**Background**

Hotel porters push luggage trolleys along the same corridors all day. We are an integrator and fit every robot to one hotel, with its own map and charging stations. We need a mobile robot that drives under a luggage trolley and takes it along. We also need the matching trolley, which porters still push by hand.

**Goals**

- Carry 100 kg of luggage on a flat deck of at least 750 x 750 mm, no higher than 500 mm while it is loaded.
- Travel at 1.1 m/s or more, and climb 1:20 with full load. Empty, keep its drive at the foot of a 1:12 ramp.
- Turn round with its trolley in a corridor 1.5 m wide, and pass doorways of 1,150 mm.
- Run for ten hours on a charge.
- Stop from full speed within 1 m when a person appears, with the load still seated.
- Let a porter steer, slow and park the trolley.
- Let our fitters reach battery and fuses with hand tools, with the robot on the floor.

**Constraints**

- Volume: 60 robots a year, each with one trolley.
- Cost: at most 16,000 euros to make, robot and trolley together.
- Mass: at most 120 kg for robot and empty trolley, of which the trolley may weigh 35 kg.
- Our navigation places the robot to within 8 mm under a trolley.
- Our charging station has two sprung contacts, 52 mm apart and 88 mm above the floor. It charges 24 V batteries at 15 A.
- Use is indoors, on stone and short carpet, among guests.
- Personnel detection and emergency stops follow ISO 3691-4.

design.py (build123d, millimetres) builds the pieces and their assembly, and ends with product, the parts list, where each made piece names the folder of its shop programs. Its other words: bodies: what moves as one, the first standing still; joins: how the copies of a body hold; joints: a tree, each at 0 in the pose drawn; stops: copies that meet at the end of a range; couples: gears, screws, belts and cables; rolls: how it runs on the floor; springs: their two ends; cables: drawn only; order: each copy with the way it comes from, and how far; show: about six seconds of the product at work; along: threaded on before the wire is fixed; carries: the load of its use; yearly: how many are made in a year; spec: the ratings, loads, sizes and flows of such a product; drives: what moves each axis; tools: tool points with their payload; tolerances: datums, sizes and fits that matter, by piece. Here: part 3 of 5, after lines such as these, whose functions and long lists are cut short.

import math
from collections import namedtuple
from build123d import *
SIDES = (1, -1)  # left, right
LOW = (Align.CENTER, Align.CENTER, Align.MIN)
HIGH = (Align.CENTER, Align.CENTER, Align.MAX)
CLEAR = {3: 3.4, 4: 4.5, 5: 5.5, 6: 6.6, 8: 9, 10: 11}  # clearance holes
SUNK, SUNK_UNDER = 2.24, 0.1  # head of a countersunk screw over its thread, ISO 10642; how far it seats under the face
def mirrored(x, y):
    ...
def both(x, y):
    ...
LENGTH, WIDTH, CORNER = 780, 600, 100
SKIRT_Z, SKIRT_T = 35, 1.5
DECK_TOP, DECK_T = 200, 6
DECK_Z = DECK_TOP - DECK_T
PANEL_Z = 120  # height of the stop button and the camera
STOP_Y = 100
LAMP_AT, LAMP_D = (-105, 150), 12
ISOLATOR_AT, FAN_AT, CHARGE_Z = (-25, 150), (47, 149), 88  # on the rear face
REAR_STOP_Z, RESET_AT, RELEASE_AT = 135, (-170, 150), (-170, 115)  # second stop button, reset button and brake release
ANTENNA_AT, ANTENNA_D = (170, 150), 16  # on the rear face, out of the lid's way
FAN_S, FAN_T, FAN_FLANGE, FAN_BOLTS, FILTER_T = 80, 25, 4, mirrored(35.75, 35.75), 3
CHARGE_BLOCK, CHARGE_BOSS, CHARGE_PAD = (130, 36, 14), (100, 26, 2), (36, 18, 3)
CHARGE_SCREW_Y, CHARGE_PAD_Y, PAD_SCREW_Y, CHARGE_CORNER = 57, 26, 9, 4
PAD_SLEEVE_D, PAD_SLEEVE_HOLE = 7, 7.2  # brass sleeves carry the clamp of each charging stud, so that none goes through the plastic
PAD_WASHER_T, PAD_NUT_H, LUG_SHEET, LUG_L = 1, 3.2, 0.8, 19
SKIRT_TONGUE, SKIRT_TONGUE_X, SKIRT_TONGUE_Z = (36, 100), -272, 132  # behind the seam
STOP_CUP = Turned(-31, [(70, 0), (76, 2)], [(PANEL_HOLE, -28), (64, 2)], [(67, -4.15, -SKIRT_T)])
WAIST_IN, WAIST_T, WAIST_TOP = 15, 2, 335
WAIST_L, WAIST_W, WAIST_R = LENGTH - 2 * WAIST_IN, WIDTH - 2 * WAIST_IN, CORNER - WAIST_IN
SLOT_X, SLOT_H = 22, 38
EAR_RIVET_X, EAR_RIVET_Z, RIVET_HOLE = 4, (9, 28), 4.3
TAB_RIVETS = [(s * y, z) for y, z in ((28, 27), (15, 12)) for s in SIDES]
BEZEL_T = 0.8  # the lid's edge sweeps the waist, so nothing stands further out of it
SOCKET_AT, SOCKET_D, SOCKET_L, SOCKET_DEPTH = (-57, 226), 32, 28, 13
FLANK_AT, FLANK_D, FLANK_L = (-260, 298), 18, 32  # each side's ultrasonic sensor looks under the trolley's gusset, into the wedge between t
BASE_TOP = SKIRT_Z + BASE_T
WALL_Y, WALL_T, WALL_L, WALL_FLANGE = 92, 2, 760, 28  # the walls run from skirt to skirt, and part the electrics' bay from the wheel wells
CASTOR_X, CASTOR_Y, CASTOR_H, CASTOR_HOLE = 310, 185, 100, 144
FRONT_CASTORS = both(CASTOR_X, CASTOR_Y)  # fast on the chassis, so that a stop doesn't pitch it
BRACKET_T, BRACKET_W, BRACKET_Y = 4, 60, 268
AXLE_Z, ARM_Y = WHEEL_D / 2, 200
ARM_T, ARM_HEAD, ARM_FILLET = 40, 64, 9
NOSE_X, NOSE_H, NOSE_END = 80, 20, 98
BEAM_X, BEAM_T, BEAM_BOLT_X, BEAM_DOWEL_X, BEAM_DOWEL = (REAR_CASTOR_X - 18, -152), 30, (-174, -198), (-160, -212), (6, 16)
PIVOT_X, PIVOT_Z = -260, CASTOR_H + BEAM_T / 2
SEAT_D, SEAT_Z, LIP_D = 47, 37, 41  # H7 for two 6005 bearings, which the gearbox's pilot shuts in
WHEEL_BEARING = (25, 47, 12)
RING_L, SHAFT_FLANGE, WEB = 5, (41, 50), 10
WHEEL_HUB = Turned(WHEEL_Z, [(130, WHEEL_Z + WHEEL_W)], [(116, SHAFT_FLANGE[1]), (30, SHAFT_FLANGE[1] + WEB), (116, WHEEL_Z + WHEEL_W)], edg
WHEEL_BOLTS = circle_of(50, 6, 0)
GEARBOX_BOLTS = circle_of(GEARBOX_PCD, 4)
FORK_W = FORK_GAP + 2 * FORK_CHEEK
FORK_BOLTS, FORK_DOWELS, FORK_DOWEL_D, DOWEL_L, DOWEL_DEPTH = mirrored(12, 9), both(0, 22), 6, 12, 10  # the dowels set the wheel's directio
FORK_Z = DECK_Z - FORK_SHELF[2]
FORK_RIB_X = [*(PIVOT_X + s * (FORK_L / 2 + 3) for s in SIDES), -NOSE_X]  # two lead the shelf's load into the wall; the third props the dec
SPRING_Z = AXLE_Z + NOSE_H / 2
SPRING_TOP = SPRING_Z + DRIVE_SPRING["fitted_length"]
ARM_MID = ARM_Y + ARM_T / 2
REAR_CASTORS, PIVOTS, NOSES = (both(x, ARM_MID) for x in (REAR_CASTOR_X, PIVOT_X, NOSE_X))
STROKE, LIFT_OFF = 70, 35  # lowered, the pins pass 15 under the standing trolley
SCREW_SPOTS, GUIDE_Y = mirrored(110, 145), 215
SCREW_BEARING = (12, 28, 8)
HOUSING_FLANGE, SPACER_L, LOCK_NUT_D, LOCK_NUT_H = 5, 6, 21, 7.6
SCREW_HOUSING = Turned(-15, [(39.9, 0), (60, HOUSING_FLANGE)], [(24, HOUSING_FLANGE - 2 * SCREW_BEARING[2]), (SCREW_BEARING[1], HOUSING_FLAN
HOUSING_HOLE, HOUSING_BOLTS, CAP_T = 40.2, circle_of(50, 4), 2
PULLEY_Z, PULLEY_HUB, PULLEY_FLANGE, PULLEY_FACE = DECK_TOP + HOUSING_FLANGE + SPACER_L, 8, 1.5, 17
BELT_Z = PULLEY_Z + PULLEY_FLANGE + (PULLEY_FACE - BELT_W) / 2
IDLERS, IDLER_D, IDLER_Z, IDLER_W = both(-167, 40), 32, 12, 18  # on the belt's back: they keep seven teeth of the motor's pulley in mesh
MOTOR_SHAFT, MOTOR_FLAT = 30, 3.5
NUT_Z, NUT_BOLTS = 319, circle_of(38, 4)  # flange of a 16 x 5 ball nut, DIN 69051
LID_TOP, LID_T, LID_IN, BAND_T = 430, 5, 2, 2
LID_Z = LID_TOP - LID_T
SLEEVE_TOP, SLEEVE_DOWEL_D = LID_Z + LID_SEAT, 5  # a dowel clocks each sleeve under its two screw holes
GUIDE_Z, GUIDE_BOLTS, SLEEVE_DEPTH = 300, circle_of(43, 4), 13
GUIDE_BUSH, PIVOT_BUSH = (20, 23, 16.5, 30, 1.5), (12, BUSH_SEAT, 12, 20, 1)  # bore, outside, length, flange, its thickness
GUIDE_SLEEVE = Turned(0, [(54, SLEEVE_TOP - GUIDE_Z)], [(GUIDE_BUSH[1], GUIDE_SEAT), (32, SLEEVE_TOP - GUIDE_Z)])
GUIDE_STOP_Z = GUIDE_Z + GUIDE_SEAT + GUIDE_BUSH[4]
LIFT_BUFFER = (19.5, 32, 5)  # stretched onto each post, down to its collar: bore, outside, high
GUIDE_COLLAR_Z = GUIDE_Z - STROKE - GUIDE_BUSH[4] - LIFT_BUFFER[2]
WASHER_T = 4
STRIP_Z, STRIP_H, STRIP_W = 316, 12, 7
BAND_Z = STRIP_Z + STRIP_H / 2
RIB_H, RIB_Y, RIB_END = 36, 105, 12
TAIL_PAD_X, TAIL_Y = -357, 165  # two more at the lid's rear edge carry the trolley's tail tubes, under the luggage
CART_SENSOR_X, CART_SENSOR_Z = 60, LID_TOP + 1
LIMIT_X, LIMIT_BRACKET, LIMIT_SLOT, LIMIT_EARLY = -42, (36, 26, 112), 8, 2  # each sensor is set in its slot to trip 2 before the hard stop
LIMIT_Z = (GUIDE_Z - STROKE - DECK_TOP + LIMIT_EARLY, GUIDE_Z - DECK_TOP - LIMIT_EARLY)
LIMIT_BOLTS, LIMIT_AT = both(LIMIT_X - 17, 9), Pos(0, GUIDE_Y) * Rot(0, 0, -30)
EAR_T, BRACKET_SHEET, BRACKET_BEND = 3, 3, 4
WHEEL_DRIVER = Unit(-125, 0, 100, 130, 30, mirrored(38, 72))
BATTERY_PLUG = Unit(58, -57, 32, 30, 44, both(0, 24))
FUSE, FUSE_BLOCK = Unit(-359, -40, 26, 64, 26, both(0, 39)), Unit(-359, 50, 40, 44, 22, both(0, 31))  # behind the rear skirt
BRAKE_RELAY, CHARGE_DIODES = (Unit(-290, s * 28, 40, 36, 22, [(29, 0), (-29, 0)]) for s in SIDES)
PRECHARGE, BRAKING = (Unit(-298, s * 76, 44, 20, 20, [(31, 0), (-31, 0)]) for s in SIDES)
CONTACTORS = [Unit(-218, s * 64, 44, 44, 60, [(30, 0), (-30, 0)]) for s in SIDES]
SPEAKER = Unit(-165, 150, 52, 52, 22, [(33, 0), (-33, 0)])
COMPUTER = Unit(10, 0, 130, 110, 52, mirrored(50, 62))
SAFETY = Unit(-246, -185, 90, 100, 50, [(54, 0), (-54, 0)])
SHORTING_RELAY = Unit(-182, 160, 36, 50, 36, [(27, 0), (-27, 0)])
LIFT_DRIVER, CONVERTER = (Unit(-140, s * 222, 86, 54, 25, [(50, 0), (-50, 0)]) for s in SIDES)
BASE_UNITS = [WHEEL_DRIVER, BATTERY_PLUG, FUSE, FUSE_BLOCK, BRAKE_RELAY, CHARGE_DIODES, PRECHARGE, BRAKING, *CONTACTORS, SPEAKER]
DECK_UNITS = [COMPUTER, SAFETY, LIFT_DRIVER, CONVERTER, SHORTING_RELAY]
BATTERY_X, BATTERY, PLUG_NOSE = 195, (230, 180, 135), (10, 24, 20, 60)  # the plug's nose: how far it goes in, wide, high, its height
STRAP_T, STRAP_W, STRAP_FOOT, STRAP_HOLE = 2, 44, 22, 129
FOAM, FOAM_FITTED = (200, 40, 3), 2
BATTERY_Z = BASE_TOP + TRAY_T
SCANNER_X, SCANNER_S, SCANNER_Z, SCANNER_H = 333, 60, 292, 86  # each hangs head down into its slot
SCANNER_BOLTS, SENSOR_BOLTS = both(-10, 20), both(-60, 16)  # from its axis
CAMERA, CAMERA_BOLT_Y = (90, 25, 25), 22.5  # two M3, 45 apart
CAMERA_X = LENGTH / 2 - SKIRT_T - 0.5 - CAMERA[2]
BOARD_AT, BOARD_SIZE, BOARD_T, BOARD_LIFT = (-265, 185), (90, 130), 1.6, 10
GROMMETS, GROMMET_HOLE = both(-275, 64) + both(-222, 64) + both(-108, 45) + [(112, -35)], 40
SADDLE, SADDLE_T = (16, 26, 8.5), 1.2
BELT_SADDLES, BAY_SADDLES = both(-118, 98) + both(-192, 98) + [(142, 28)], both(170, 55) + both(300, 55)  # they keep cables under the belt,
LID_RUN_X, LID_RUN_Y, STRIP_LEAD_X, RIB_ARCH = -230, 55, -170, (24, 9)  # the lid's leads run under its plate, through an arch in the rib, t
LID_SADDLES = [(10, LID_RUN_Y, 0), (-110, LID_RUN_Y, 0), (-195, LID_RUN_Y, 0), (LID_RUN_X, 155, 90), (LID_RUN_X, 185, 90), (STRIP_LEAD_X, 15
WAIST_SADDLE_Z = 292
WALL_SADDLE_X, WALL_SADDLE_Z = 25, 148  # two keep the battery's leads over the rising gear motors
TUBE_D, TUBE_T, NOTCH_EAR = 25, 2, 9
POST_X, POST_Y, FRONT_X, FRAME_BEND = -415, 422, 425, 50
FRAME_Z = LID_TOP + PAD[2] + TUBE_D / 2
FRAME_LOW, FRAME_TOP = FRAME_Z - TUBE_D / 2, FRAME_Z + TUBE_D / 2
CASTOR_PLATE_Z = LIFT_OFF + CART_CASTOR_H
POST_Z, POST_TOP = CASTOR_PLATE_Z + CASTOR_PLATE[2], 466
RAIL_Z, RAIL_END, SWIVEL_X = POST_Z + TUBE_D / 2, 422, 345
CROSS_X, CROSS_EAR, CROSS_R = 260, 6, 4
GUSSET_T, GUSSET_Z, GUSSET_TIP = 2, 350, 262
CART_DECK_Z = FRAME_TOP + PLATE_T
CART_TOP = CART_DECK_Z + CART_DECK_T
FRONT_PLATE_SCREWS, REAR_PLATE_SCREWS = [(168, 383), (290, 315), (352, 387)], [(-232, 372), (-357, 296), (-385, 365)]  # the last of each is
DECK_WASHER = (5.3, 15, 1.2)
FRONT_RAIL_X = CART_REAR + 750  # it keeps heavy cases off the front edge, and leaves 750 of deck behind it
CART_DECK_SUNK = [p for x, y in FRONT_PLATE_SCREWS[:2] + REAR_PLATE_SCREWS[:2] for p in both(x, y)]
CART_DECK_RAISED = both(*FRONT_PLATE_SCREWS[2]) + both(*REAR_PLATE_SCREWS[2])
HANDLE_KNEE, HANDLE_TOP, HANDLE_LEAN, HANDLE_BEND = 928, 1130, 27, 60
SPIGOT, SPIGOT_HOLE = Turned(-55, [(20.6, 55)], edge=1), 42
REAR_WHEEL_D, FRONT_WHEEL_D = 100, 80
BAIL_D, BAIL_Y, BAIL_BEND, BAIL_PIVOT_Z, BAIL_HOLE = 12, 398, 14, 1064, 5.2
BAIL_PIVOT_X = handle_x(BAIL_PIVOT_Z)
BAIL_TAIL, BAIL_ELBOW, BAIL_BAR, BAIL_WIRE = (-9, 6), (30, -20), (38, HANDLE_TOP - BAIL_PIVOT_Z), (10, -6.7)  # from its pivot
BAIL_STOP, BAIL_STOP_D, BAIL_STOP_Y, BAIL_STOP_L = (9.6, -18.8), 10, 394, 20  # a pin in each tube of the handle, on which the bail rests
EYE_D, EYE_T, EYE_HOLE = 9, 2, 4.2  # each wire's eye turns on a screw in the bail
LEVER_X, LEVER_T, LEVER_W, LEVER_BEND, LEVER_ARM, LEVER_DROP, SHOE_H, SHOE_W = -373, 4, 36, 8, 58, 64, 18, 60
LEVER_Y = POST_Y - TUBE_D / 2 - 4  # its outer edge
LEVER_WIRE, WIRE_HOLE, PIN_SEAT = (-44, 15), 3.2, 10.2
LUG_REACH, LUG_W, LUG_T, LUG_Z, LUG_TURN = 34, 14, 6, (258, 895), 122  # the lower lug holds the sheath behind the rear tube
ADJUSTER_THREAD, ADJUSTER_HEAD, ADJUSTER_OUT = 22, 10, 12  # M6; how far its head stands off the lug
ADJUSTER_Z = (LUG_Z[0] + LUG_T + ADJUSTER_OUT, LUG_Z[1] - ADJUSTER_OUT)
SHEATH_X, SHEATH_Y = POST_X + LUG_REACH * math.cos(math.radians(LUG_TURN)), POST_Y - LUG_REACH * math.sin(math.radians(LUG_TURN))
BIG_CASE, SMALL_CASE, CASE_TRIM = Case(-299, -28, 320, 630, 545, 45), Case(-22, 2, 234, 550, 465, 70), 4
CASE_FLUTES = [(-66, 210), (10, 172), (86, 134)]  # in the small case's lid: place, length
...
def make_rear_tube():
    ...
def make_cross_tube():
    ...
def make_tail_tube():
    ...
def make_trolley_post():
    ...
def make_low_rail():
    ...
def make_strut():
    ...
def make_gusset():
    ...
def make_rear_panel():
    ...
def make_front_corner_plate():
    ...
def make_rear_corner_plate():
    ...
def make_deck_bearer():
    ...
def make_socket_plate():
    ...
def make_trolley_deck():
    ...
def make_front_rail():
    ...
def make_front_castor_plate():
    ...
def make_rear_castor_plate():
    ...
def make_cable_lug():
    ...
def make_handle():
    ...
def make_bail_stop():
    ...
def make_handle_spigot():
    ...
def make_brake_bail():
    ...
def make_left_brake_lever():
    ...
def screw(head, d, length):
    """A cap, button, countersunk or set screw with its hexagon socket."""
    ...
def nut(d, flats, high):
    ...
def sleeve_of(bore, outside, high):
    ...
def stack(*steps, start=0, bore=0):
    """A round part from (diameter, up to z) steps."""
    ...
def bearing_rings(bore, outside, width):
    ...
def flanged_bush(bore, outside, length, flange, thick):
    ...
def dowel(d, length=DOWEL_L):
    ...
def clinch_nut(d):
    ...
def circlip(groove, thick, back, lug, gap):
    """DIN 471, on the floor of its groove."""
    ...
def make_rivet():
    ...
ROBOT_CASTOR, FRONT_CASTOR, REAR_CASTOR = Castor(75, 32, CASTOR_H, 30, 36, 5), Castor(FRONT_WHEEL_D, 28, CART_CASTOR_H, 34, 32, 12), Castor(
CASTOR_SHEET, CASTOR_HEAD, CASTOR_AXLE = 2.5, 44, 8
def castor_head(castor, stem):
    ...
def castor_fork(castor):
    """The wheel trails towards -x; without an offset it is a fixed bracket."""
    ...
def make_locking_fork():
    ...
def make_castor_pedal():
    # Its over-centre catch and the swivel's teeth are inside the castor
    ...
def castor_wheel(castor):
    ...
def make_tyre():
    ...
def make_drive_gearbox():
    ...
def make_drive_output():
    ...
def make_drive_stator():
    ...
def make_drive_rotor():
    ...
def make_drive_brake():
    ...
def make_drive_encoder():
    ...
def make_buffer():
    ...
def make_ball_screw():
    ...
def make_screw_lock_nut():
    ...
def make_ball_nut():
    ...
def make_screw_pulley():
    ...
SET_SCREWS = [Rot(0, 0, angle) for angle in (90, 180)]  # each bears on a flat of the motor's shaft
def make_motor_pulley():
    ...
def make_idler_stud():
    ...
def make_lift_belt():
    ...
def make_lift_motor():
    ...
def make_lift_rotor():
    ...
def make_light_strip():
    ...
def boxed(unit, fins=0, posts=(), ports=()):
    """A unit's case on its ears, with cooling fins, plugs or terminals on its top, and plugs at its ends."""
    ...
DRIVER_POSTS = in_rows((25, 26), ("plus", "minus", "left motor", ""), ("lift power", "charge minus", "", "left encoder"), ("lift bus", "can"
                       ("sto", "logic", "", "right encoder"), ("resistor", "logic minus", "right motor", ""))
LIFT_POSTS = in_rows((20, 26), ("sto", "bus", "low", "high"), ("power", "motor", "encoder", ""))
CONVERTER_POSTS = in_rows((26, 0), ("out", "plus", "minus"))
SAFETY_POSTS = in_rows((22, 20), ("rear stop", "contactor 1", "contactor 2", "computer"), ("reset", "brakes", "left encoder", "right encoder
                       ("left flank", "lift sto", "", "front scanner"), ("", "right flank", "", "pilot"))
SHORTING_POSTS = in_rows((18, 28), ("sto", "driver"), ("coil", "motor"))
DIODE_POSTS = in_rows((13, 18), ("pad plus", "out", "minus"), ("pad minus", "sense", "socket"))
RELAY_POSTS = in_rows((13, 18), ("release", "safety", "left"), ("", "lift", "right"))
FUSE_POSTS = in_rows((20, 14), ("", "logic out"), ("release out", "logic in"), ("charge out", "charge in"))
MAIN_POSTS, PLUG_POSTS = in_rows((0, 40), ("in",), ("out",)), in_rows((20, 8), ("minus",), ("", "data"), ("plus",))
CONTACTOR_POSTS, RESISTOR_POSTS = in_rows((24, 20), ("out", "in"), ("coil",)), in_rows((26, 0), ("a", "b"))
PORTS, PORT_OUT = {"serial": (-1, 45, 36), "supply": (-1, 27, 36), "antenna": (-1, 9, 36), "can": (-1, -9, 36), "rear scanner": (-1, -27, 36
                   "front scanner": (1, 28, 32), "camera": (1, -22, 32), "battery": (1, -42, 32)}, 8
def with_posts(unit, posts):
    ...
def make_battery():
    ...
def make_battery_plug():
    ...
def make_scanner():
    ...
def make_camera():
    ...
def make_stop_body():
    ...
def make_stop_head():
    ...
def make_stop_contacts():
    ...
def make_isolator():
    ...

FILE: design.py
def make_isolator_key():
    with BuildPart() as key:
        Cylinder(6, 11, align=LOW)
        Box(16, 3, 4, align=LOW)
        with BuildSketch(Plane.XY.offset(11)):
            SlotOverall(44, 14)
        extrude(amount=10)
    return key.part


OPERATOR_L = 40  # of the reset button and the release switch behind the skirt's face


def make_operator():
    with BuildPart() as body:
        add(stack((22, 0), (28, 4), start=-OPERATOR_L))
        holes([(0, 0)], 18, 6, downward(4))
    return body.part


def make_release_key():
    with BuildPart() as key:
        add(stack((18, 4), start=-2))
        with BuildSketch(Plane.YZ):
            with Locations((0, 12)):
                RectangleRounded(18, 20, 5)
        extrude(amount=1.2, both=True)
    return key.part


def make_ring_lug():
    with BuildPart() as lug:
        with BuildSketch():
            Circle(4.2)
            Rectangle(LUG_L / 2, 5, align=(Align.MIN, Align.CENTER))
        extrude(amount=LUG_SHEET)
        extrude(discs([(0, 2.75)], 5.5, Plane.YZ.offset(LUG_L)), amount=-LUG_L / 2 - 2)  # the crimped barrel
        holes([(0, 0)], 4.3, LUG_SHEET)
    return lug.part


def make_fan_filter():
    with BuildPart() as frame:
        with BuildSketch():
            RectangleRounded(FAN_S, FAN_S, 4)
            Circle(38, mode=Mode.SUBTRACT)
            Rectangle(FAN_S, 2)
            Rectangle(2, FAN_S)
        extrude(amount=FILTER_T)
        holes(FAN_BOLTS, CLEAR[4], FILTER_T)
    return frame.part


def make_fan_frame():
    with BuildPart() as frame:
        with BuildSketch(Plane.XY, Plane.XY.offset(FAN_T - FAN_FLANGE)):
            RectangleRounded(FAN_S, FAN_S, 4)
        extrude(amount=FAN_FLANGE)
        Cylinder(FAN_S / 2 - 0.3, FAN_T, align=LOW)
        holes([(0, 0)], 76.4, FAN_T)
        with BuildSketch():
            Circle(17.5)
            Rectangle(FAN_S - 2, 4)
            Rectangle(4, FAN_S - 2)
        extrude(amount=3)
        holes(FAN_BOLTS, 4.3, FAN_T)
    return frame.part


def make_fan_rotor():
    with BuildPart() as rotor:
        add(stack((35, FAN_T - 1), start=3))
        for k in range(7):
            with Locations(Rot(0, 0, 360 * k / 7) * Location((26, 0, 14), (40, 0, 0))):
                Box(20, 20, 1.2)
    return rotor.part


def make_charge_socket():
    with BuildPart() as socket:
        add(stack((SOCKET_D, 0), (44, BEZEL_T), start=-SOCKET_L))
        holes([(0, 0)], 28, SOCKET_DEPTH + BEZEL_T, downward(BEZEL_T))
    return socket.part


def make_socket_insert():
    with BuildPart() as insert:
        add(stack((28, -2), start=-SOCKET_DEPTH))
        holes(both(0, 6), 4, 9, downward(-2))
    return insert.part


def make_antenna():
    with BuildPart() as antenna:
        add(stack((ANTENNA_D, 0), (26, 12), start=-14))
        fillet(antenna.edges().sort_by(Axis.Z)[-1], 0.5)
    return antenna.part


def make_standoff():
    with BuildPart() as standoff:
        with BuildSketch():
            RegularPolygon(2.75, 6, major_radius=False)
        extrude(amount=BOARD_LIFT)
        Cylinder(1.5, 6, align=HIGH)
        holes([(0, 0)], 3, 6, downward(BOARD_LIFT))
    return standoff.part


def make_grommet():
    with BuildPart() as grommet:
        revolve(outline([(16, -2), (23, -2), (23, 0), (20, 0), (20, DECK_T), (23, DECK_T), (23, DECK_T + 2), (16, DECK_T + 2)], 0, Plane.XZ), Axis.Z)
    return grommet.part


def make_cable_saddle():
    length, width, high = SADDLE
    with BuildPart() as saddle:
        with BuildSketch(Plane.YZ):
            with Locations((0, high / 2)):
                RectangleRounded(width - 3, high, 2.4)
                RectangleRounded(width - 3 - 2 * SADDLE_T, high - 2 * SADDLE_T, 1.2, mode=Mode.SUBTRACT)
        extrude(amount=length / 4, both=True)
        Box(length, width, SADDLE_T, align=LOW)
    return saddle.part


def make_cable_adjuster():
    return stack((6, 0), (9, ADJUSTER_HEAD), start=-ADJUSTER_THREAD, bore=2.4)


def make_rail_plug():
    bore = TUBE_D - 2 * TUBE_T
    with BuildPart() as plug:
        add(stack((bore - 2.4, 0), (TUBE_D, 1.6), start=-13))
        with Locations(*[(0, 0, -3 * k) for k in (1, 2, 3, 4)]):
            Cylinder(bore / 2 + 0.2, 0.9)  # the ribs bend back in the tube
        holes([(0, 0)], bore - 5.6, 13, downward(0))
    return plug.part


def case_shell(case, grow=0):
    with BuildPart() as shell:
        Box(case.thick + 2 * grow, case.long + 2 * grow, case.high + 2 * grow)
        fillet(shell.edges(), case.radius + grow)
    return shell.part


def make_small_suitcase():
    with BuildPart() as shell:
        add(case_shell(SMALL_CASE))
        with BuildSketch(Plane.YZ.offset(SMALL_CASE.thick / 2)):
            for y, length in CASE_FLUTES:
                with Locations((y, 0)):
                    SlotOverall(length, 6, rotation=90)
        extrude(amount=-2, mode=Mode.SUBTRACT)
    return shell.part


def zip_seams(case, places):
    with BuildPart() as seams:
        with Locations(*[(x, 0, 0) for x in places]):
            Box(5, 2 * case.long, 2 * case.high)
        add(case_shell(case, CASE_TRIM / 2), mode=Mode.SUBTRACT)
    return seams.part

def case_trim(case, zip_at, zip_wide, guard, wheel_end):
    """Zip, corner guards, wheels and grips of a suitcase that lies on its side; its wheels are at the end wheel_end (1 or -1) along y."""
    x, y, z = case.thick / 2, case.long / 2, case.high / 2
    with BuildPart() as trim:
        with Locations((zip_at, 0, 0)):
            Box(zip_wide, 2 * case.long, 2 * case.high)
        for u in (SIDES if wheel_end < 0 else (1,)):
            with BuildSketch(Plane.XZ.offset(y + 10)):
                with Locations((u * x, z), (u * x, -z)):
                    RectangleRounded(2 * guard[0], 2 * guard[2], 28)
            extrude(amount=-guard[1] - 10)
        add(case_shell(case, CASE_TRIM), mode=Mode.INTERSECT)
        add(zip_seams(case, [zip_at + s * (zip_wide / 2 - 12) for s in SIDES] if wheel_end < 0 else [zip_at]), mode=Mode.SUBTRACT)
        for u, w in mirrored(x - 56, z - 66):
            extrude(discs([(u, w)], 58, Plane.XZ.offset(-wheel_end * (y - 30))), amount=-wheel_end * 48)
            with Locations(Location((u, wheel_end * (y + 28), w), (0, 90, 0))):
                Cylinder(27, 30)
        extrude(discs(mirrored(x - case.radius - 10, y - case.radius - 60), 18, Plane.XY.offset(-z)), amount=-CASE_TRIM)  # side feet
        if wheel_end < 0:  # side grip
            with Locations((zip_at + 50, -60, z + 13)):
                Box(28, 190, 26)
                Box(28, 130, 14, align=HIGH, mode=Mode.SUBTRACT)
        else:  # pull-out handle, top grip, lock and the zip's pull tab
            with BuildSketch(Plane.XZ.offset(y - 30)):
                with Locations((-x + 48, 0), (-x + 100, 0)):
                    SlotOverall(230, 34, rotation=90)
            extrude(amount=42)
            with Locations((zip_at - zip_wide / 2 - 14, -150, z + 2)):
                Box(34, 70, 22)
            with Locations((zip_at, -y - CASE_TRIM, case.radius + 12 - z)):
                Box(11, 6, 55, align=HIGH)
        add(case_shell(case), mode=Mode.SUBTRACT)
    return trim.part


def lashing_line():
    """The corners that the strap is drawn round, anticlockwise, as (x, y, radius)."""
    corner = lambda c, u, v, grow=0: (c.x + u * (c.thick / 2 - c.radius), c.y + v * (c.long / 2 - c.radius), c.radius + grow)
    return [(POST_X, -POST_Y, TUBE_D / 2), corner(BIG_CASE, 1, -1), corner(SMALL_CASE, 1, -1), corner(SMALL_CASE, 1, 1), (POST_X, POST_Y, TUBE_D / 2), corner(BIG_CASE, -1, 1), corner(BIG_CASE, -1, -1)]


def lashing_plan(grow):
    corners = [(x, y, r + grow) for x, y, r in lashing_line()]
    leaves = [math.atan2(b[1] - a[1], b[0] - a[0]) - math.acos((a[2] - b[2]) / math.dist(a[:2], b[:2])) for a, b in zip(corners, corners[1:] + corners[:1])]
    arcs = [[(x + r * math.cos(t), y + r * math.sin(t)) for t in (leaves[k - 1] + f * ((leaves[k] - leaves[k - 1]) % math.tau) for f in (0, 0.5, 1))] for k, (x, y, r) in enumerate(corners)]
    with BuildSketch() as plan:
        with BuildLine():
            for arc, following in zip(arcs, arcs[1:] + arcs[:1]):
                ThreePointArc(*arc)
                Line(arc[2], following[0])
        make_face()
    return plan.sketch


def make_luggage_strap():
    with BuildPart() as strap:
        extrude(lashing_plan(LASHING_T), amount=HANDLE_KNEE)
        extrude(lashing_plan(0), amount=HANDLE_KNEE, mode=Mode.SUBTRACT)
        with Locations(Location((POST_X, 0, LASHING_Z), (0, LASHING_SLOPE, 0))):
            Box(2 * LENGTH, 2 * LENGTH, LASHING_W, mode=Mode.INTERSECT)
    return strap.part


def make_strap_hook():
    with BuildPart() as hook:
        with BuildSketch(Plane.YZ):
            RectangleRounded(52, 42, 12)
            RectangleRounded(38, 22, 5, mode=Mode.SUBTRACT)
        extrude(amount=7)
    return hook.part


def make_strap_buckle():
    with BuildPart() as buckle:
        Box(18, 52, 48, align=(Align.MIN, Align.CENTER, Align.CENTER))
        fillet(buckle.edges(), 7)
    return buckle.part


# ======== Places
def axle(s):
    return Pos(0, s * ARM_Y, AXLE_Z) * Rot(-90 * s, 0, 0)


def on_wall(x, s):
    return Pos(x, s * (WALL_Y + WALL_T), BASE_TOP) * Rot(0, 0, 90 * s) * Rot(90, 0, 0)


def turned_to(s):
    """Points a piece's z along +y or -y."""
    return Rot(-90 * s, 0, 0)


OVER = Rot(180, 0, 0)
FORWARD, REARWARD = Rot(0, 90, 0) * Rot(0, 0, 90), Rot(0, -90, 0) * Rot(0, 0, -90)  # z along +x or -x, y up
STOPS = [Pos(LENGTH / 2, STOP_Y, PANEL_Z) * FORWARD, Pos(-LENGTH / 2, -STOP_Y, REAR_STOP_Z) * REARWARD]
STOP_SEATS = [place * Pos(0, 0, STOP_CUP.inside[0][1]) for place in STOPS]
RESET_SEAT, RELEASE_SEAT, ANTENNA_SEAT = (Pos(-LENGTH / 2, *spot) * REARWARD for spot in (RESET_AT, RELEASE_AT, ANTENNA_AT))
CHARGE_AT = Pos(SKIRT_T - LENGTH / 2, 0, CHARGE_Z) * REARWARD
PAD_NUT_Z = -CHARGE_BLOCK[2] - PAD_WASHER_T
LUG_SEATS = [CHARGE_AT * end * Pos(CHARGE_PAD_Y + PAD_SCREW_Y, 0, PAD_NUT_Z - PAD_NUT_H) * OVER for end in BOTH_ENDS]
ISOLATOR_SEAT = Pos(SKIRT_T - LENGTH / 2, *ISOLATOR_AT) * REARWARD
FAN_SEAT = Pos(SKIRT_T + FILTER_T - LENGTH / 2, *FAN_AT) * FORWARD
SOCKET_SEAT = Pos(SOCKET_AT[0], -WAIST_W / 2, SOCKET_AT[1]) * turned_to(-1)
FLANK_SEATS = [Pos(FLANK_AT[0], s * WAIST_W / 2, FLANK_AT[1]) * turned_to(s) for s in SIDES]
SCREW_TURNS = [Pos(x, y) * Rot(0, 0, pulley_turn((x, y))) for x, y in SCREW_SPOTS]
MOTOR_TURN = Pos(MOTOR_X, 0) * Rot(0, 0, pulley_turn((MOTOR_X, 0)))
SCREW_BEARING_Z = [DECK_TOP + SCREW_HOUSING.inside[0][1] + k * SCREW_BEARING[2] for k in (0, 1)]
WHEEL_BEARING_Z = [SEAT_Z - WHEEL_BEARING[2], SEAT_Z - 2 * WHEEL_BEARING[2] - RING_L]
BOARD_Z = DECK_TOP + BOARD_LIFT
SENSOR_L, LIMIT_FACE = 45, -GUIDE_SLEEVE.outside[0][0] / 2 - 1
LIMIT_END = LIMIT_FACE - SENSOR_L
CASE_AT = lambda case: Pos(case.x, case.y, CART_TOP + CASE_TRIM + case.high / 2)
STRAP_FRONT = SMALL_CASE.x + SMALL_CASE.thick / 2 + LASHING_T
STRAP_FRONT_Z = LASHING_Z - (STRAP_FRONT - POST_X) * math.tan(math.radians(LASHING_SLOPE))
LEVER_PIVOT = lambda s: Pos(LEVER_X, s * LEVER_Y, RAIL_Z)
TYRE_AT = (POST_X, LIFT_OFF + REAR_WHEEL_D / 2)
EYE_Y = BAIL_Y - BAIL_D / 2 - 0.2
ON_BAIL = lambda spot, y: [Pos(BAIL_PIVOT_X + spot[0], s * y, BAIL_PIVOT_Z + spot[1]) * turned_to(s) for s in SIDES]


def shoe_gap(angle):
    """How far the shoe's lower edge stands from the tyre when the lever has turned by this angle."""
    c, s = math.cos(math.radians(angle)), math.sin(math.radians(angle))
    return math.dist((LEVER_X + LEVER_BEND * c - LEVER_DROP * s, RAIL_Z - LEVER_BEND * s - LEVER_DROP * c), TYRE_AT) - REAR_WHEEL_D / 2


def bare_wire(bail, lever):
    """How much of a brake wire lies outside its sheath and adjusters at these angles."""
    top = Pos(BAIL_PIVOT_X, 0, BAIL_PIVOT_Z) * Rot(0, -bail, 0) * Pos(BAIL_WIRE[0], 0, BAIL_WIRE[1])
    low = Pos(LEVER_X, 0, RAIL_Z) * Rot(0, lever, 0) * Pos(LEVER_WIRE[0], 0, LEVER_BEND)
    return math.dist(top.position, (POST_X, 0, ADJUSTER_Z[1] + ADJUSTER_THREAD)) + math.dist(low.position, (SHEATH_X, 0, ADJUSTER_Z[0] - ADJUSTER_THREAD))


LEVER_SWING = next(k / 10 for k in range(200) if shoe_gap(k / 10) < 0)
BAIL_SWING = next(k for k in range(45) if bare_wire(k, LEVER_SWING) > bare_wire(0, 0))
SHEATH_ENDS = [place for s in SIDES for place in (Pos(SHEATH_X, s * SHEATH_Y, ADJUSTER_Z[0]), Pos(POST_X, s * (POST_Y - LUG_REACH), ADJUSTER_Z[1]) * OVER)]

if __name__ == "__main__":
    gearbox, drive_output, stator, rotor, brake, encoder = make_drive_gearbox(), make_drive_output(), make_drive_stator(), make_drive_rotor(), make_drive_brake(), make_drive_encoder()
    wheel_inner, wheel_outer = bearing_rings(*WHEEL_BEARING)
    screw_inner, screw_outer = bearing_rings(*SCREW_BEARING)
    front_plate, rear_plate, rear_castor_plate, gusset, lug = make_front_corner_plate(), make_rear_corner_plate(), make_rear_castor_plate(), make_gusset(), make_cable_lug()
    button_m4x8, button_m4x12, clinch_m4, clinch_m5 = screw("button", 4, 8), screw("button", 4, 12), clinch_nut(4), clinch_nut(5)
    rivet, waist_tab, saddle = make_rivet(), make_waist_tab(), make_cable_saddle()

    def each(piece, places):
        return [place * piece for place in places]

    def at(spots, z, turn=Rot()):
        return [Pos(x, y, z) * turn for x, y in spots]

    def on_axles(*places):
        return [axle(s) * place for s in SIDES for place in places or [Pos()]]

    def on_pivots(*places):
        return [Pos(PIVOT_X, s * ARM_Y, PIVOT_Z) * turned_to(s) * place for s in SIDES for place in places]

    assembly = Compound(children=[
        Pos(0, 0, SKIRT_Z) * make_base_plate(),  # Base plate-1
        *each(make_chassis_wall(), [Pos(0, s * WALL_Y, BASE_TOP) * Rot(0, 0, 90 - 90 * s) for s in SIDES]),  # Chassis wall
        *each(clinch_m5, at(WALL_SCREWS, DECK_Z - WALL_T, OVER)),  # Wall nut
        *each(make_fork_rib(), [on_wall(x, s) for x in FORK_RIB_X for s in SIDES]),  # Fork rib
        *each(make_fork_shelf(), at(PIVOTS, FORK_Z)),  # Fork shelf
        *each(make_spring_rib(), [on_wall(NOSE_X, s) for s in SIDES]),  # Spring rib
        *each(make_spring_seat(), at(NOSES, SPRING_TOP)),  # Spring seat
        *each(make_drive_spring(), at(NOSES, SPRING_Z)),  # Drive spring
        *each(make_castor_bracket(), [Pos(x, y, CASTOR_H) * Rot(0, 0, 180 * (y < 0)) for x, y in FRONT_CASTORS]),  # Castor bracket
        *each(make_castor_post(), at(FRONT_CASTORS, CASTOR_H + BRACKET_T)),  # Castor post
        *each(castor_head(ROBOT_CASTOR, 25), at(FRONT_CASTORS + REAR_CASTORS, CASTOR_H)),  # Castor head
        *each(castor_fork(ROBOT_CASTOR), at(FRONT_CASTORS + REAR_CASTORS, CASTOR_H)),  # Castor fork
        *each(castor_wheel(ROBOT_CASTOR), at(FRONT_CASTORS + REAR_CASTORS, CASTOR_H)),  # Castor wheel
        *each(make_pivot_fork(), at(PIVOTS, FORK_Z, OVER)),  # Pivot fork
        *each(screw("sunk", 6, 16), at(FORK_SCREWS, DECK_Z - SUNK_UNDER)),  # Fork screw
        *each(dowel(FORK_DOWEL_D), at(SHELF_DOWELS, DECK_Z - DOWEL_L)),  # Fork dowel
        *each(make_pivot_pin(), on_pivots(Pos(0, 0, (ARM_T - FORK_W) / 2))),  # Pivot pin
        *each(circlip(11.5, 1, 1.8, 3.3, 3.3), on_pivots(Pos(0, 0, (ARM_T - FORK_W) / 2 - 1.1))),  # Pivot circlip
        *each(make_swing_arm(), on_axles()),  # Swing arm
        *each(make_castor_beam(), at(both(0, ARM_MID), CASTOR_H)),  # Castor beam
        *each(screw("cap", 8, 45), at([(x, s * ARM_MID) for s in SIDES for x in BEAM_BOLT_X], CASTOR_H + BEAM_T)),  # Beam screw
        *each(dowel(*BEAM_DOWEL), at([(x, s * ARM_MID) for s in SIDES for x in BEAM_DOWEL_X], CASTOR_H - DOWEL_DEPTH + 1)),  # Beam dowel
        *each(flanged_bush(*PIVOT_BUSH), on_pivots(Pos(0, 0, ARM_T), OVER)),  # Pivot bush
        *each(wheel_inner, on_axles(*[Pos(0, 0, z) for z in WHEEL_BEARING_Z])),  # Wheel bearing inner
        *each(wheel_outer, on_axles(*[Pos(0, 0, z) for z in WHEEL_BEARING_Z])),  # Wheel bearing outer
        *each(make_bearing_ring(), on_axles(*[Pos(0, 0, z - RING_L) for z in WHEEL_BEARING_Z])),  # Bearing ring
        *each(make_shaft_spacer(), on_axles(Pos(0, 0, WHEEL_BEARING_Z[0] - RING_L))),  # Shaft spacer
        *each(make_wheel_shaft(), on_axles()),  # Wheel shaft
        *each(circlip(23.9, 1.2, 3, 4.4, 4.2), on_axles(Pos(0, 0, WHEEL_BEARING_Z[1] - 1.2))),  # Shaft circlip
        *each(make_wheel_hub(), on_axles()),  # Wheel hub
        *each(make_tyre(), on_axles()),  # Tyre
        *each(screw("cap", 6, 18), on_axles(*at(WHEEL_BOLTS, WHEEL_HUB.inside[1][1]))),  # Wheel screw
        *each(gearbox, on_axles()),  # Drive gearbox
        *each(drive_output, on_axles()),  # Drive output
        *each(stator, on_axles()),  # Drive stator
        *each(rotor, on_axles()),  # Drive rotor
        *each(brake, on_axles()),  # Drive brake
        *each(encoder, on_axles()),  # Drive encoder
        *each(screw("cap", 5, 20), on_axles(*at(GEARBOX_BOLTS, -8, OVER))),  # Gearbox screw
        *each(make_buffer(), [Pos(x, y, AXLE_Z) * way * Pos(0, 0, NOSE_H / 2) for x, y in NOSES for way in (OVER, Rot())]),  # Buffer
        Pos(*WHEEL_DRIVER[:2], BASE_TOP) * with_posts(WHEEL_DRIVER, DRIVER_POSTS),  # Wheel driver-1
        Pos(*BATTERY_PLUG[:2], BASE_TOP) * make_battery_plug(),  # Battery plug-1
        Pos(*FUSE[:2], BASE_TOP) * with_posts(FUSE, MAIN_POSTS),  # Main fuse-1
        *each(with_posts(CONTACTORS[0], CONTACTOR_POSTS), at([u[:2] for u in CONTACTORS], BASE_TOP)),  # Contactor
        Pos(*BRAKE_RELAY[:2], BASE_TOP) * with_posts(BRAKE_RELAY, RELAY_POSTS),  # Brake relay-1
        Pos(*PRECHARGE[:2], BASE_TOP) * with_posts(PRECHARGE, RESISTOR_POSTS),  # Precharge resistor-1
        Pos(*BRAKING[:2], BASE_TOP) * boxed(BRAKING, posts=[RESISTOR_POSTS["b"]]),  # Braking resistor-1
        Pos(SPEAKER.x, SPEAKER.y, BASE_TOP) * boxed(SPEAKER),  # Speaker-1
        Pos(*CHARGE_DIODES[:2], BASE_TOP) * with_posts(CHARGE_DIODES, DIODE_POSTS),  # Charge diodes-1
        Pos(*FUSE_BLOCK[:2], BASE_TOP) * with_posts(FUSE_BLOCK, FUSE_POSTS),  # Fuse block-1
        *each(screw("cap", 4, 8), at(unit_holes(BASE_UNITS), BASE_TOP + EAR_T)),  # Base unit screw
        Pos(BATTERY_X, 0, BASE_TOP) * make_battery_tray(),  # Battery tray-1
        Pos(BATTERY_X, 0, BATTERY_Z) * make_battery(),  # Battery-1
        Pos(BATTERY_X, 0, BATTERY_Z) * make_battery_strap(),  # Battery strap-1
        Pos(BATTERY_X, 0, BATTERY_Z + BATTERY[2] + FOAM_FITTED) * Box(*FOAM, align=HIGH),  # Battery foam-1
        *each(clinch_m4, at(STRAP_SCREWS, BATTERY_Z + STRAP_T)),  # Strap nut
        *each(screw("sunk", 4, 8), at(STRAP_SCREWS, BASE_TOP, OVER)),  # Strap screw
        *each(button_m4x8, at(TRAY_SCREWS, BATTERY_Z)),  # Tray screw
        *each(make_sensor_bracket(), [place * Pos(0, 0, DECK_TOP) for place in SCANNERS]),  # Sensor bracket
        *each(make_scanner(), [place * Pos(0, 0, SCANNER_Z) * OVER for place in SCANNERS]),  # Laser scanner
        *each(screw("button", 4, 10), at(placed(SCANNERS, SCANNER_BOLTS), SCANNER_Z + BRACKET_SHEET) + at(SENSOR_SCREWS, DECK_TOP + BRACKET_SHEET)),  # Sensor screw
        Pos(CAMERA_X, 0, PANEL_Z) * make_camera_bracket(),  # Camera bracket-1
        Pos(CAMERA_X, 0, PANEL_Z) * make_camera(),  # Depth camera-1
        *each(screw("cap", 3, 5), [Pos(CAMERA_X - SKIRT_T, s * CAMERA_BOLT_Y, PANEL_Z) * REARWARD for s in SIDES]),  # Camera screw
        Pos() * make_front_skirt(),  # Front skirt-1
        Pos() * make_rear_skirt(),  # Rear skirt-1
        *each(make_skirt_tongue(), [Pos(SKIRT_TONGUE_X, s * (WIDTH / 2 - SKIRT_T), SKIRT_TONGUE_Z) * turned_to(-s) for s in SIDES]),  # Skirt tongue
        *each(make_skirt_tab(), [Pos(0, 0, DECK_Z) * tab * OVER for tab in SKIRT_TABS]),  # Skirt tab
        *each(clinch_m4, at(SKIRT_SCREWS, DECK_Z - SKIRT_T, OVER)),  # Skirt nut
        *each(button_m4x12, at(SKIRT_SCREWS[:2] + SKIRT_SCREWS[4:], DECK_TOP)),  # Skirt screw
        *each(button_m4x12, at(SKIRT_SCREWS[2:4], DECK_TOP)),  # Bright skirt screw
        *each(make_stop_cup(), STOPS),  # Stop cup
        *each(circlip(67, 2.5, 6.6, 8.1, 7.7), [place * Pos(0, 0, -SKIRT_T - 2.5) for place in STOPS]),  # Cup circlip
        *each(make_stop_body(), STOP_SEATS),  # Stop button body
        *each(make_stop_head(), STOP_SEATS),  # Stop button head
        *each(sleeve_of(22, 29, 6), [place * Pos(0, 0, STOP_CUP.start - 6) for place in STOPS]),  # Stop button nut
        *each(make_stop_contacts(), STOP_SEATS),  # Stop button contacts
        RESET_SEAT * make_operator(),  # Reset button body-1
        RESET_SEAT * stack((18, 4), start=-2),  # Reset button cap-1
        RELEASE_SEAT * make_operator(),  # Release switch-1
        RELEASE_SEAT * make_release_key(),  # Release key-1
        *each(nut(22, 26, 2.5), [place * Pos(0, 0, -SKIRT_T) * OVER for place in (RESET_SEAT, RELEASE_SEAT)]),  # Operator nut
        ANTENNA_SEAT * make_antenna(),  # Antenna-1
        ANTENNA_SEAT * Pos(0, 0, -SKIRT_T) * OVER * nut(ANTENNA_D, 19, 2.8),  # Antenna nut-1
        Pos(LENGTH / 2, *LAMP_AT) * FORWARD * stack((LAMP_D, 0), (15, 2), start=-28),  # Status lamp-1
        Pos(LENGTH / 2 - SKIRT_T, *LAMP_AT) * REARWARD * nut(12, 18, 6),  # Lamp nut-1
        CHARGE_AT * make_charge_block(),  # Charge block-1
        *each(make_charge_pad(), [CHARGE_AT * Pos(s * CHARGE_PAD_Y, 0, CHARGE_BOSS[2]) for s in SIDES]),  # Charge pad
        *each(screw("sunk", 4, 30), [CHARGE_AT * place for place in at(PAD_SCREWS, CHARGE_BOSS[2] + CHARGE_PAD[2] - SUNK_UNDER)]),  # Pad screw
        *each(sleeve_of(4.3, PAD_SLEEVE_D, CHARGE_BLOCK[2] + CHARGE_BOSS[2]), [CHARGE_AT * place for place in at(PAD_SCREWS, -CHARGE_BLOCK[2])]),  # Pad sleeve
        *each(sleeve_of(4.3, 12, PAD_WASHER_T), [CHARGE_AT * place for place in at(PAD_SCREWS, PAD_NUT_Z)]),  # Pad washer
        *each(nut(4, 7, PAD_NUT_H), [CHARGE_AT * place for place in at(PAD_SCREWS, PAD_NUT_Z, OVER)] + [place * Pos(0, 0, LUG_SHEET) for place in LUG_SEATS]),  # Pad nut
        *each(make_ring_lug(), LUG_SEATS),  # Ring lug
        ISOLATOR_SEAT * make_isolator(),  # Isolator-1
        ISOLATOR_SEAT * Pos(0, 0, SKIRT_T) * nut(22, 26, 2.5),  # Isolator nut-1
        ISOLATOR_SEAT * make_isolator_key(),  # Isolator key-1
        FAN_SEAT * Pos(0, 0, -FILTER_T) * make_fan_filter(),  # Fan filter-1
        FAN_SEAT * make_fan_frame(),  # Fan frame-1
        FAN_SEAT * make_fan_rotor(),  # Fan rotor-1
        *each(nut(4, 7, 5), [FAN_SEAT * place for place in at(FAN_BOLTS, FAN_FLANGE)]),  # Fan nut
        *each(screw("button", 4, 16), [FAN_SEAT * place for place in at(FAN_BOLTS, -SKIRT_T - FILTER_T, OVER)] + [CHARGE_AT * Pos(s * CHARGE_SCREW_Y, 0, SKIRT_T) for s in SIDES]),  # Rear screw
        Pos(0, 0, DECK_Z) * make_deck(),  # Deck-1
        *each(screw("sunk", 5, 12), at(DECK_SUNK[5], DECK_TOP)),  # Deck screw
        *each(screw("button", 8, 20), at(FRONT_CASTORS, DECK_TOP)),  # Post screw
        *each(make_grommet(), at(GROMMETS, DECK_Z)),  # Grommet
        *each(saddle, at(BELT_SADDLES, DECK_TOP) + at(BAY_SADDLES, DECK_Z, OVER)),  # Cable saddle
        *each(saddle, [Pos(s * WALL_SADDLE_X, -WALL_Y, WALL_SADDLE_Z) * turned_to(1) for s in SIDES]),  # Wall saddle
        *each(make_screw_housing(), at(SCREW_SPOTS, DECK_TOP)),  # Screw housing
        *each(screw_inner, [place for z in SCREW_BEARING_Z for place in at(SCREW_SPOTS, z)]),  # Screw bearing inner
        *each(screw_outer, [place for z in SCREW_BEARING_Z for place in at(SCREW_SPOTS, z)]),  # Screw bearing outer
        *each(make_bearing_cap(), at(SCREW_SPOTS, DECK_TOP + HOUSING_FLANGE)),  # Bearing cap
        *each(screw("button", 4, 14), at(around(SCREW_SPOTS, HOUSING_BOLTS), DECK_TOP + HOUSING_FLANGE + CAP_T)),  # Housing screw
        *each(make_screw_spacer(), at(SCREW_SPOTS, PULLEY_Z - SPACER_L) + at(SCREW_SPOTS, SCREW_BEARING_Z[0] - SPACER_L)),  # Screw spacer
        *each(make_screw_lock_nut(), at(SCREW_SPOTS, SCREW_BEARING_Z[0] - SPACER_L - LOCK_NUT_H)),  # Screw lock nut
        *each(make_ball_screw(), SCREW_TURNS),  # Ball screw
        *each(make_screw_pulley(), [turn * Pos(0, 0, PULLEY_Z) for turn in SCREW_TURNS]),  # Screw pulley
        *each(make_ball_nut(), at(SCREW_SPOTS, NUT_Z)),  # Ball nut
        *each(screw("cap", 5, 20), at(around(SCREW_SPOTS, NUT_BOLTS), NUT_Z - 10, OVER)),  # Nut screw
        *each(make_nut_sleeve(), at(SCREW_SPOTS, NUT_Z)),  # Nut sleeve
        Pos(MOTOR_X, 0, DECK_Z) * make_lift_motor(),  # Lift motor-1
        MOTOR_TURN * Pos(0, 0, DECK_Z) * make_lift_rotor(),  # Lift rotor-1
        MOTOR_TURN * Pos(0, 0, PULLEY_Z - PULLEY_HUB) * make_motor_pulley(),  # Motor pulley-1
        *each(screw("set", 4, 5), [MOTOR_TURN * way * Pos(MOTOR_FLAT + 5, 0, PULLEY_Z - PULLEY_HUB / 2) * FORWARD for way in SET_SCREWS]),  # Set screw
        *each(sleeve_of(5.3, 10, 1), at(MOTOR_BOLTS, DECK_TOP)),  # Motor washer
        *each(screw("cap", 5, 16), at(MOTOR_BOLTS, DECK_TOP + 1)),  # Motor screw
        *each(make_idler_stud(), at(IDLERS, DECK_TOP)),  # Idler stud
        *each(stack((IDLER_D, IDLER_W), bore=10.1), at(IDLERS, DECK_TOP + IDLER_Z)),  # Idler roller
        *each(nut(8, 13, 9.2), at(IDLERS, DECK_Z, OVER)),  # Idler nut
        Pos(0, 0, BELT_Z) * make_lift_belt(),  # Lift belt-1
        *each(make_guide_post(), at(both(0, GUIDE_Y), DECK_TOP)),  # Guide post
        *each(sleeve_of(*LIFT_BUFFER), at(both(0, GUIDE_Y), GUIDE_COLLAR_Z)),  # Lift buffer
        *each(screw("cap", 8, 25), at(both(0, GUIDE_Y), DECK_Z - WASHER_T, OVER)),  # Guide screw
        *each(make_guide_sleeve(), at(both(0, GUIDE_Y), GUIDE_Z)),  # Guide sleeve
        *each(dowel(SLEEVE_DOWEL_D), at(LID_DOWELS, SLEEVE_TOP - DOWEL_DEPTH + 1)),  # Sleeve dowel

        *each(flanged_bush(*GUIDE_BUSH), at(both(0, GUIDE_Y), GUIDE_STOP_Z - GUIDE_BUSH[4]) + at(both(0, GUIDE_Y), GUIDE_Z, OVER)),  # Guide bush
        *each(make_stop_washer(), at(both(0, GUIDE_Y), GUIDE_STOP_Z) + at(both(0, GUIDE_Y), DECK_Z - WASHER_T)),  # Stop washer
        *each(screw("button", 8, 16), at(both(0, GUIDE_Y), GUIDE_STOP_Z + WASHER_T)),  # Stop screw
        LIMIT_AT * Pos(LIMIT_X, 0, DECK_TOP) * make_limit_bracket(),  # Limit bracket-1
        *each(stack((8, SENSOR_L)), [LIMIT_AT * Pos(LIMIT_FACE, 0, DECK_TOP + z) * REARWARD for z in LIMIT_Z]),  # Limit sensor
        *each(nut(8, 13, 4), [LIMIT_AT * Pos(x, 0, DECK_TOP + z) * REARWARD for x in (LIMIT_X + 4, LIMIT_X - BRACKET_SHEET) for z in LIMIT_Z]),  # Limit nut
        Pos(COMPUTER.x, COMPUTER.y, DECK_TOP) * boxed(COMPUTER, fins=10, ports=PORTS.values()),  # Computer-1
        Pos(*SAFETY[:2], DECK_TOP) * with_posts(SAFETY, SAFETY_POSTS),  # Safety controller-1
        Pos(*LIFT_DRIVER[:2], DECK_TOP) * with_posts(LIFT_DRIVER, LIFT_POSTS),  # Lift driver-1
        Pos(*CONVERTER[:2], DECK_TOP) * with_posts(CONVERTER, CONVERTER_POSTS),  # Converter-1
        Pos(*SHORTING_RELAY[:2], DECK_TOP) * with_posts(SHORTING_RELAY, SHORTING_POSTS),  # Shorting relay-1
        *each(screw("cap", 4, 10), at(LIMIT_SCREWS + unit_holes(DECK_UNITS), DECK_TOP + EAR_T)),  # Deck unit screw
        *each(make_standoff(), at(DECK_TAPS[3], DECK_TOP)),  # Standoff
        Pos(*BOARD_AT, BOARD_Z) * make_control_board(),  # Control board-1
        *each(screw("cap", 3, 6), at(DECK_TAPS[3], BOARD_Z + BOARD_T)),  # Board screw
        Pos(0, 0, DECK_TOP) * make_waist(),  # Waist-1
        Pos(0, 0, DECK_TOP + SLOT_H) * make_slot_ceiling(),  # Slot ceiling-1
        Pos(0, 0, DECK_TOP) * make_slot_wall(),  # Slot wall-1
        Pos(0, 0, DECK_TOP + SLOT_H) * make_rear_slot_ceiling(),  # Rear slot ceiling-1
        Pos(0, 0, DECK_TOP) * make_rear_slot_wall(),  # Rear slot wall-1
        *each(waist_tab, [Pos(0, 0, DECK_TOP) * tab for tab in WELDED_TABS + RIVETED_TABS]),  # Waist tab
        *each(rivet, [Pos(EAR_RIVET_X, s * WAIST_W / 2, DECK_TOP + z) * turned_to(s) for s in SIDES for z in EAR_RIVET_Z]),  # Side rivet
        *each(rivet, [tab * Pos(WAIST_T, y, DECK_TOP + z) * FORWARD for tab in RIVETED_TABS for y, z in TAB_RIVETS]),  # Tab rivet
        *each(button_m4x8, at(WAIST_SCREWS, DECK_TOP + WAIST_T)),  # Waist screw
        SOCKET_SEAT * make_charge_socket(),  # Charge socket-1
        SOCKET_SEAT * make_socket_insert(),  # Socket insert-1
        SOCKET_SEAT * Pos(0, 0, -WAIST_T) * OVER * nut(SOCKET_D, 36, 4),  # Socket nut-1
        *each(stack((FLANK_D, 0), (24, BEZEL_T), start=-FLANK_L), FLANK_SEATS),  # Flank sensor
        *each(nut(FLANK_D, 24, 4), [place * Pos(0, 0, -WAIST_T) * OVER for place in FLANK_SEATS]),  # Flank sensor nut
        Pos(LID_RUN_X, WAIST_INNER, WAIST_SADDLE_Z) * turned_to(-1) * Rot(0, 0, 90) * saddle,  # Waist saddle-1
        Pos(0, 0, LID_Z) * make_lid_plate(),  # Lid plate-1
        Pos(0, 0, BAND_Z) * make_lid_band(),  # Lid band-1
        *each(make_lid_rib(), [Pos(0, s * RIB_Y + LID_T / 2, LID_Z) * Rot(90, 0, 0) for s in SIDES]),  # Lid rib
        *each(make_cross_rib(), [Pos(s * CROSS_X - LID_T / 2, 0, LID_Z) * FORWARD for s in SIDES]),  # Cross rib
        Pos(0, 0, STRIP_Z) * make_light_strip(),  # Light strip-1
        *each(screw("button", 5, 16), at(LID_SCREWS, LID_TOP)),  # Lid screw
        *each(make_lid_pad(), at(PAD_SPOTS, LID_TOP)),  # Lid pad
        *each(screw("sunk", 3, 8), at(LID_PAD_SCREWS, FRAME_LOW)),  # Lid pad screw
        *each(make_locating_pin(), at(PINS, LID_TOP)),  # Locating pin
        *each(screw("button", 8, 16), at(PINS, LID_Z, OVER)),  # Pin screw
        *each(stack((12, SENSOR_L)), at(CART_SENSORS, CART_SENSOR_Z, OVER)),  # Cart sensor
        *each(nut(12, 18, 6), at(CART_SENSORS, LID_Z, OVER)),  # Cart sensor nut
        *each(saddle, [Pos(x, y, LID_Z) * Rot(0, 0, turn) * OVER for x, y, turn in LID_SADDLES]),  # Lid saddle
        Pos(0, 0, FRAME_Z) * make_trolley_frame(),  # Trolley frame-1
        Pos(POST_X, 0, FRAME_Z) * make_rear_tube(),  # Rear tube-1
        *each(make_cross_tube(), at([(CROSS_X, 0), (-CROSS_X, 0)], FRAME_Z)),  # Cross tube
        *each(make_tail_tube(), at(both(0, TAIL_Y), FRAME_Z)),  # Tail tube
        *each(make_trolley_post(), at(both(POST_X, POST_Y), POST_Z)),  # Trolley post
        *each(make_low_rail(), at(both(0, POST_Y), RAIL_Z)),  # Low rail
        *each(make_strut(), at(both(0, POST_Y), 0)),  # Strut
        *each(gusset, at(both(0, POST_Y), 0, Rot(90, 0, 0))),  # Gusset
        Pos(POST_X, 0, (FRAME_LOW + GUSSET_Z) / 2) * FORWARD * make_rear_panel(),  # Rear panel-1
        *each(front_plate, [Pos(0, 0, FRAME_TOP), Pos(0, 0, CART_DECK_Z) * OVER]),  # Front corner plate
        *each(rear_plate, [Pos(0, 0, FRAME_TOP), Pos(0, 0, CART_DECK_Z) * OVER]),  # Rear corner plate
        *each(clinch_m5, at([(x, s * y) for plate in (FRONT_PLATE_SCREWS, REAR_PLATE_SCREWS) for s in SIDES for x, y in plate], FRAME_TOP, OVER)),  # Corner nut
        *each(make_deck_bearer(), at([(CROSS_X, 0), (-CROSS_X, 0)], FRAME_TOP)),  # Deck bearer
        Pos(0, 0, FRAME_LOW) * make_socket_plate(),  # Socket plate-1
        *each(make_front_castor_plate(), at(both(SWIVEL_X, POST_Y), CASTOR_PLATE_Z)),  # Front castor plate
        *each(rear_castor_plate, [Pos(POST_X, POST_Y, CASTOR_PLATE_Z), Pos(POST_X, -POST_Y, POST_Z) * OVER]),  # Rear castor plate
        *each(lug, [Pos(POST_X, s * POST_Y, LUG_Z[0]) * Rot(0, 0, -LUG_TURN * s) for s in SIDES]),  # Post lug
        *each(lug, [Pos(POST_X, s * POST_Y, LUG_Z[1]) * Rot(0, 0, -90 * s) for s in SIDES]),  # Handle lug
        *each(make_rail_plug(), at(both(RAIL_END, POST_Y), RAIL_Z, FORWARD)),  # Rail plug
        *each(castor_head(FRONT_CASTOR, 0), at(both(SWIVEL_X, POST_Y), CASTOR_PLATE_Z)),  # Front castor head
        *each(make_locking_fork(), at(both(SWIVEL_X, POST_Y), CASTOR_PLATE_Z)),  # Front castor fork
        *each(make_castor_pedal(), at(both(SWIVEL_X, POST_Y), CASTOR_PLATE_Z)),  # Front castor pedal
        *each(castor_wheel(FRONT_CASTOR), at(both(SWIVEL_X, POST_Y), CASTOR_PLATE_Z)),  # Front castor wheel
        *each(castor_fork(REAR_CASTOR), at(both(POST_X, POST_Y), CASTOR_PLATE_Z)),  # Rear castor fork
        *each(castor_wheel(REAR_CASTOR), at(both(POST_X, POST_Y), CASTOR_PLATE_Z)),  # Rear castor wheel
        *each(sleeve_of(6.4, 12, 1.6), at(CASTOR_SCREWS, CASTOR_PLATE_Z - CASTOR_SHEET, OVER)),  # Castor washer
        *each(screw("button", 6, 10), at(CASTOR_SCREWS, CASTOR_PLATE_Z - CASTOR_SHEET - 1.6, OVER)),  # Castor screw
        Pos(0, 0, CART_DECK_Z) * make_trolley_deck(),  # Trolley deck-1
        *each(screw("sunk", 5, 10), at(CART_DECK_SUNK, CART_TOP)),  # Black deck screw
        *each(sleeve_of(*DECK_WASHER), at(CART_DECK_RAISED, CART_TOP)),  # Deck washer
        *each(screw("button", 5, 12), at(CART_DECK_RAISED, CART_TOP + DECK_WASHER[2])),  # Bright deck screw
        *each(clinch_m5, at(FRONT_RAIL_SCREWS, CART_DECK_Z, OVER)),  # Front rail nut
        Pos(FRONT_RAIL_X, 0, CART_TOP) * make_front_rail(),  # Front rail-1
        *each(screw("button", 5, 10), at(FRONT_RAIL_SCREWS, CART_TOP + BRACKET_SHEET)),  # Front rail screw
        *each(make_handle_spigot(), at(both(POST_X, POST_Y), POST_TOP)),  # Handle spigot
        Pos() * make_handle(),  # Handle-1
        *each(screw("button", 6, 16), [place for s in SIDES for place in at(both(POST_X - TUBE_D / 2, POST_Y), POST_TOP - s * SPIGOT_HOLE, REARWARD)]),  # Handle screw
        Pos(BAIL_PIVOT_X, 0, BAIL_PIVOT_Z) * make_brake_bail(),  # Brake bail-1
        *each(screw("button", 5, 50), [Pos(BAIL_PIVOT_X, s * (POST_Y + TUBE_D / 2), BAIL_PIVOT_Z) * turned_to(s) for s in SIDES]),  # Bail screw
        *each(sleeve_of(5.3, 10, 5), [Pos(BAIL_PIVOT_X, s * (POST_Y - TUBE_D / 2), BAIL_PIVOT_Z) * turned_to(-s) for s in SIDES]),  # Bail spacer
        *each(nut(5, 8, 6.2), [Pos(BAIL_PIVOT_X, s * (BAIL_Y - BAIL_D / 2 - 0.3), BAIL_PIVOT_Z) * turned_to(-s) for s in SIDES]),  # Bail nut
        *each(make_bail_stop(), ON_BAIL(BAIL_STOP, BAIL_STOP_Y)),  # Bail stop
        *each(screw("button", 4, 20), ON_BAIL(BAIL_WIRE, BAIL_Y + BAIL_D / 2)),  # Eye screw
        *each(sleeve_of(4.3, EYE_D, EYE_T), ON_BAIL(BAIL_WIRE, EYE_Y - EYE_T)),  # Wire eye
        *each(nut(4, 7, 5), [place * OVER for place in ON_BAIL(BAIL_WIRE, EYE_Y - EYE_T - 0.1)]),  # Eye nut
        LEVER_PIVOT(1) * make_left_brake_lever(),  # Left brake lever-1
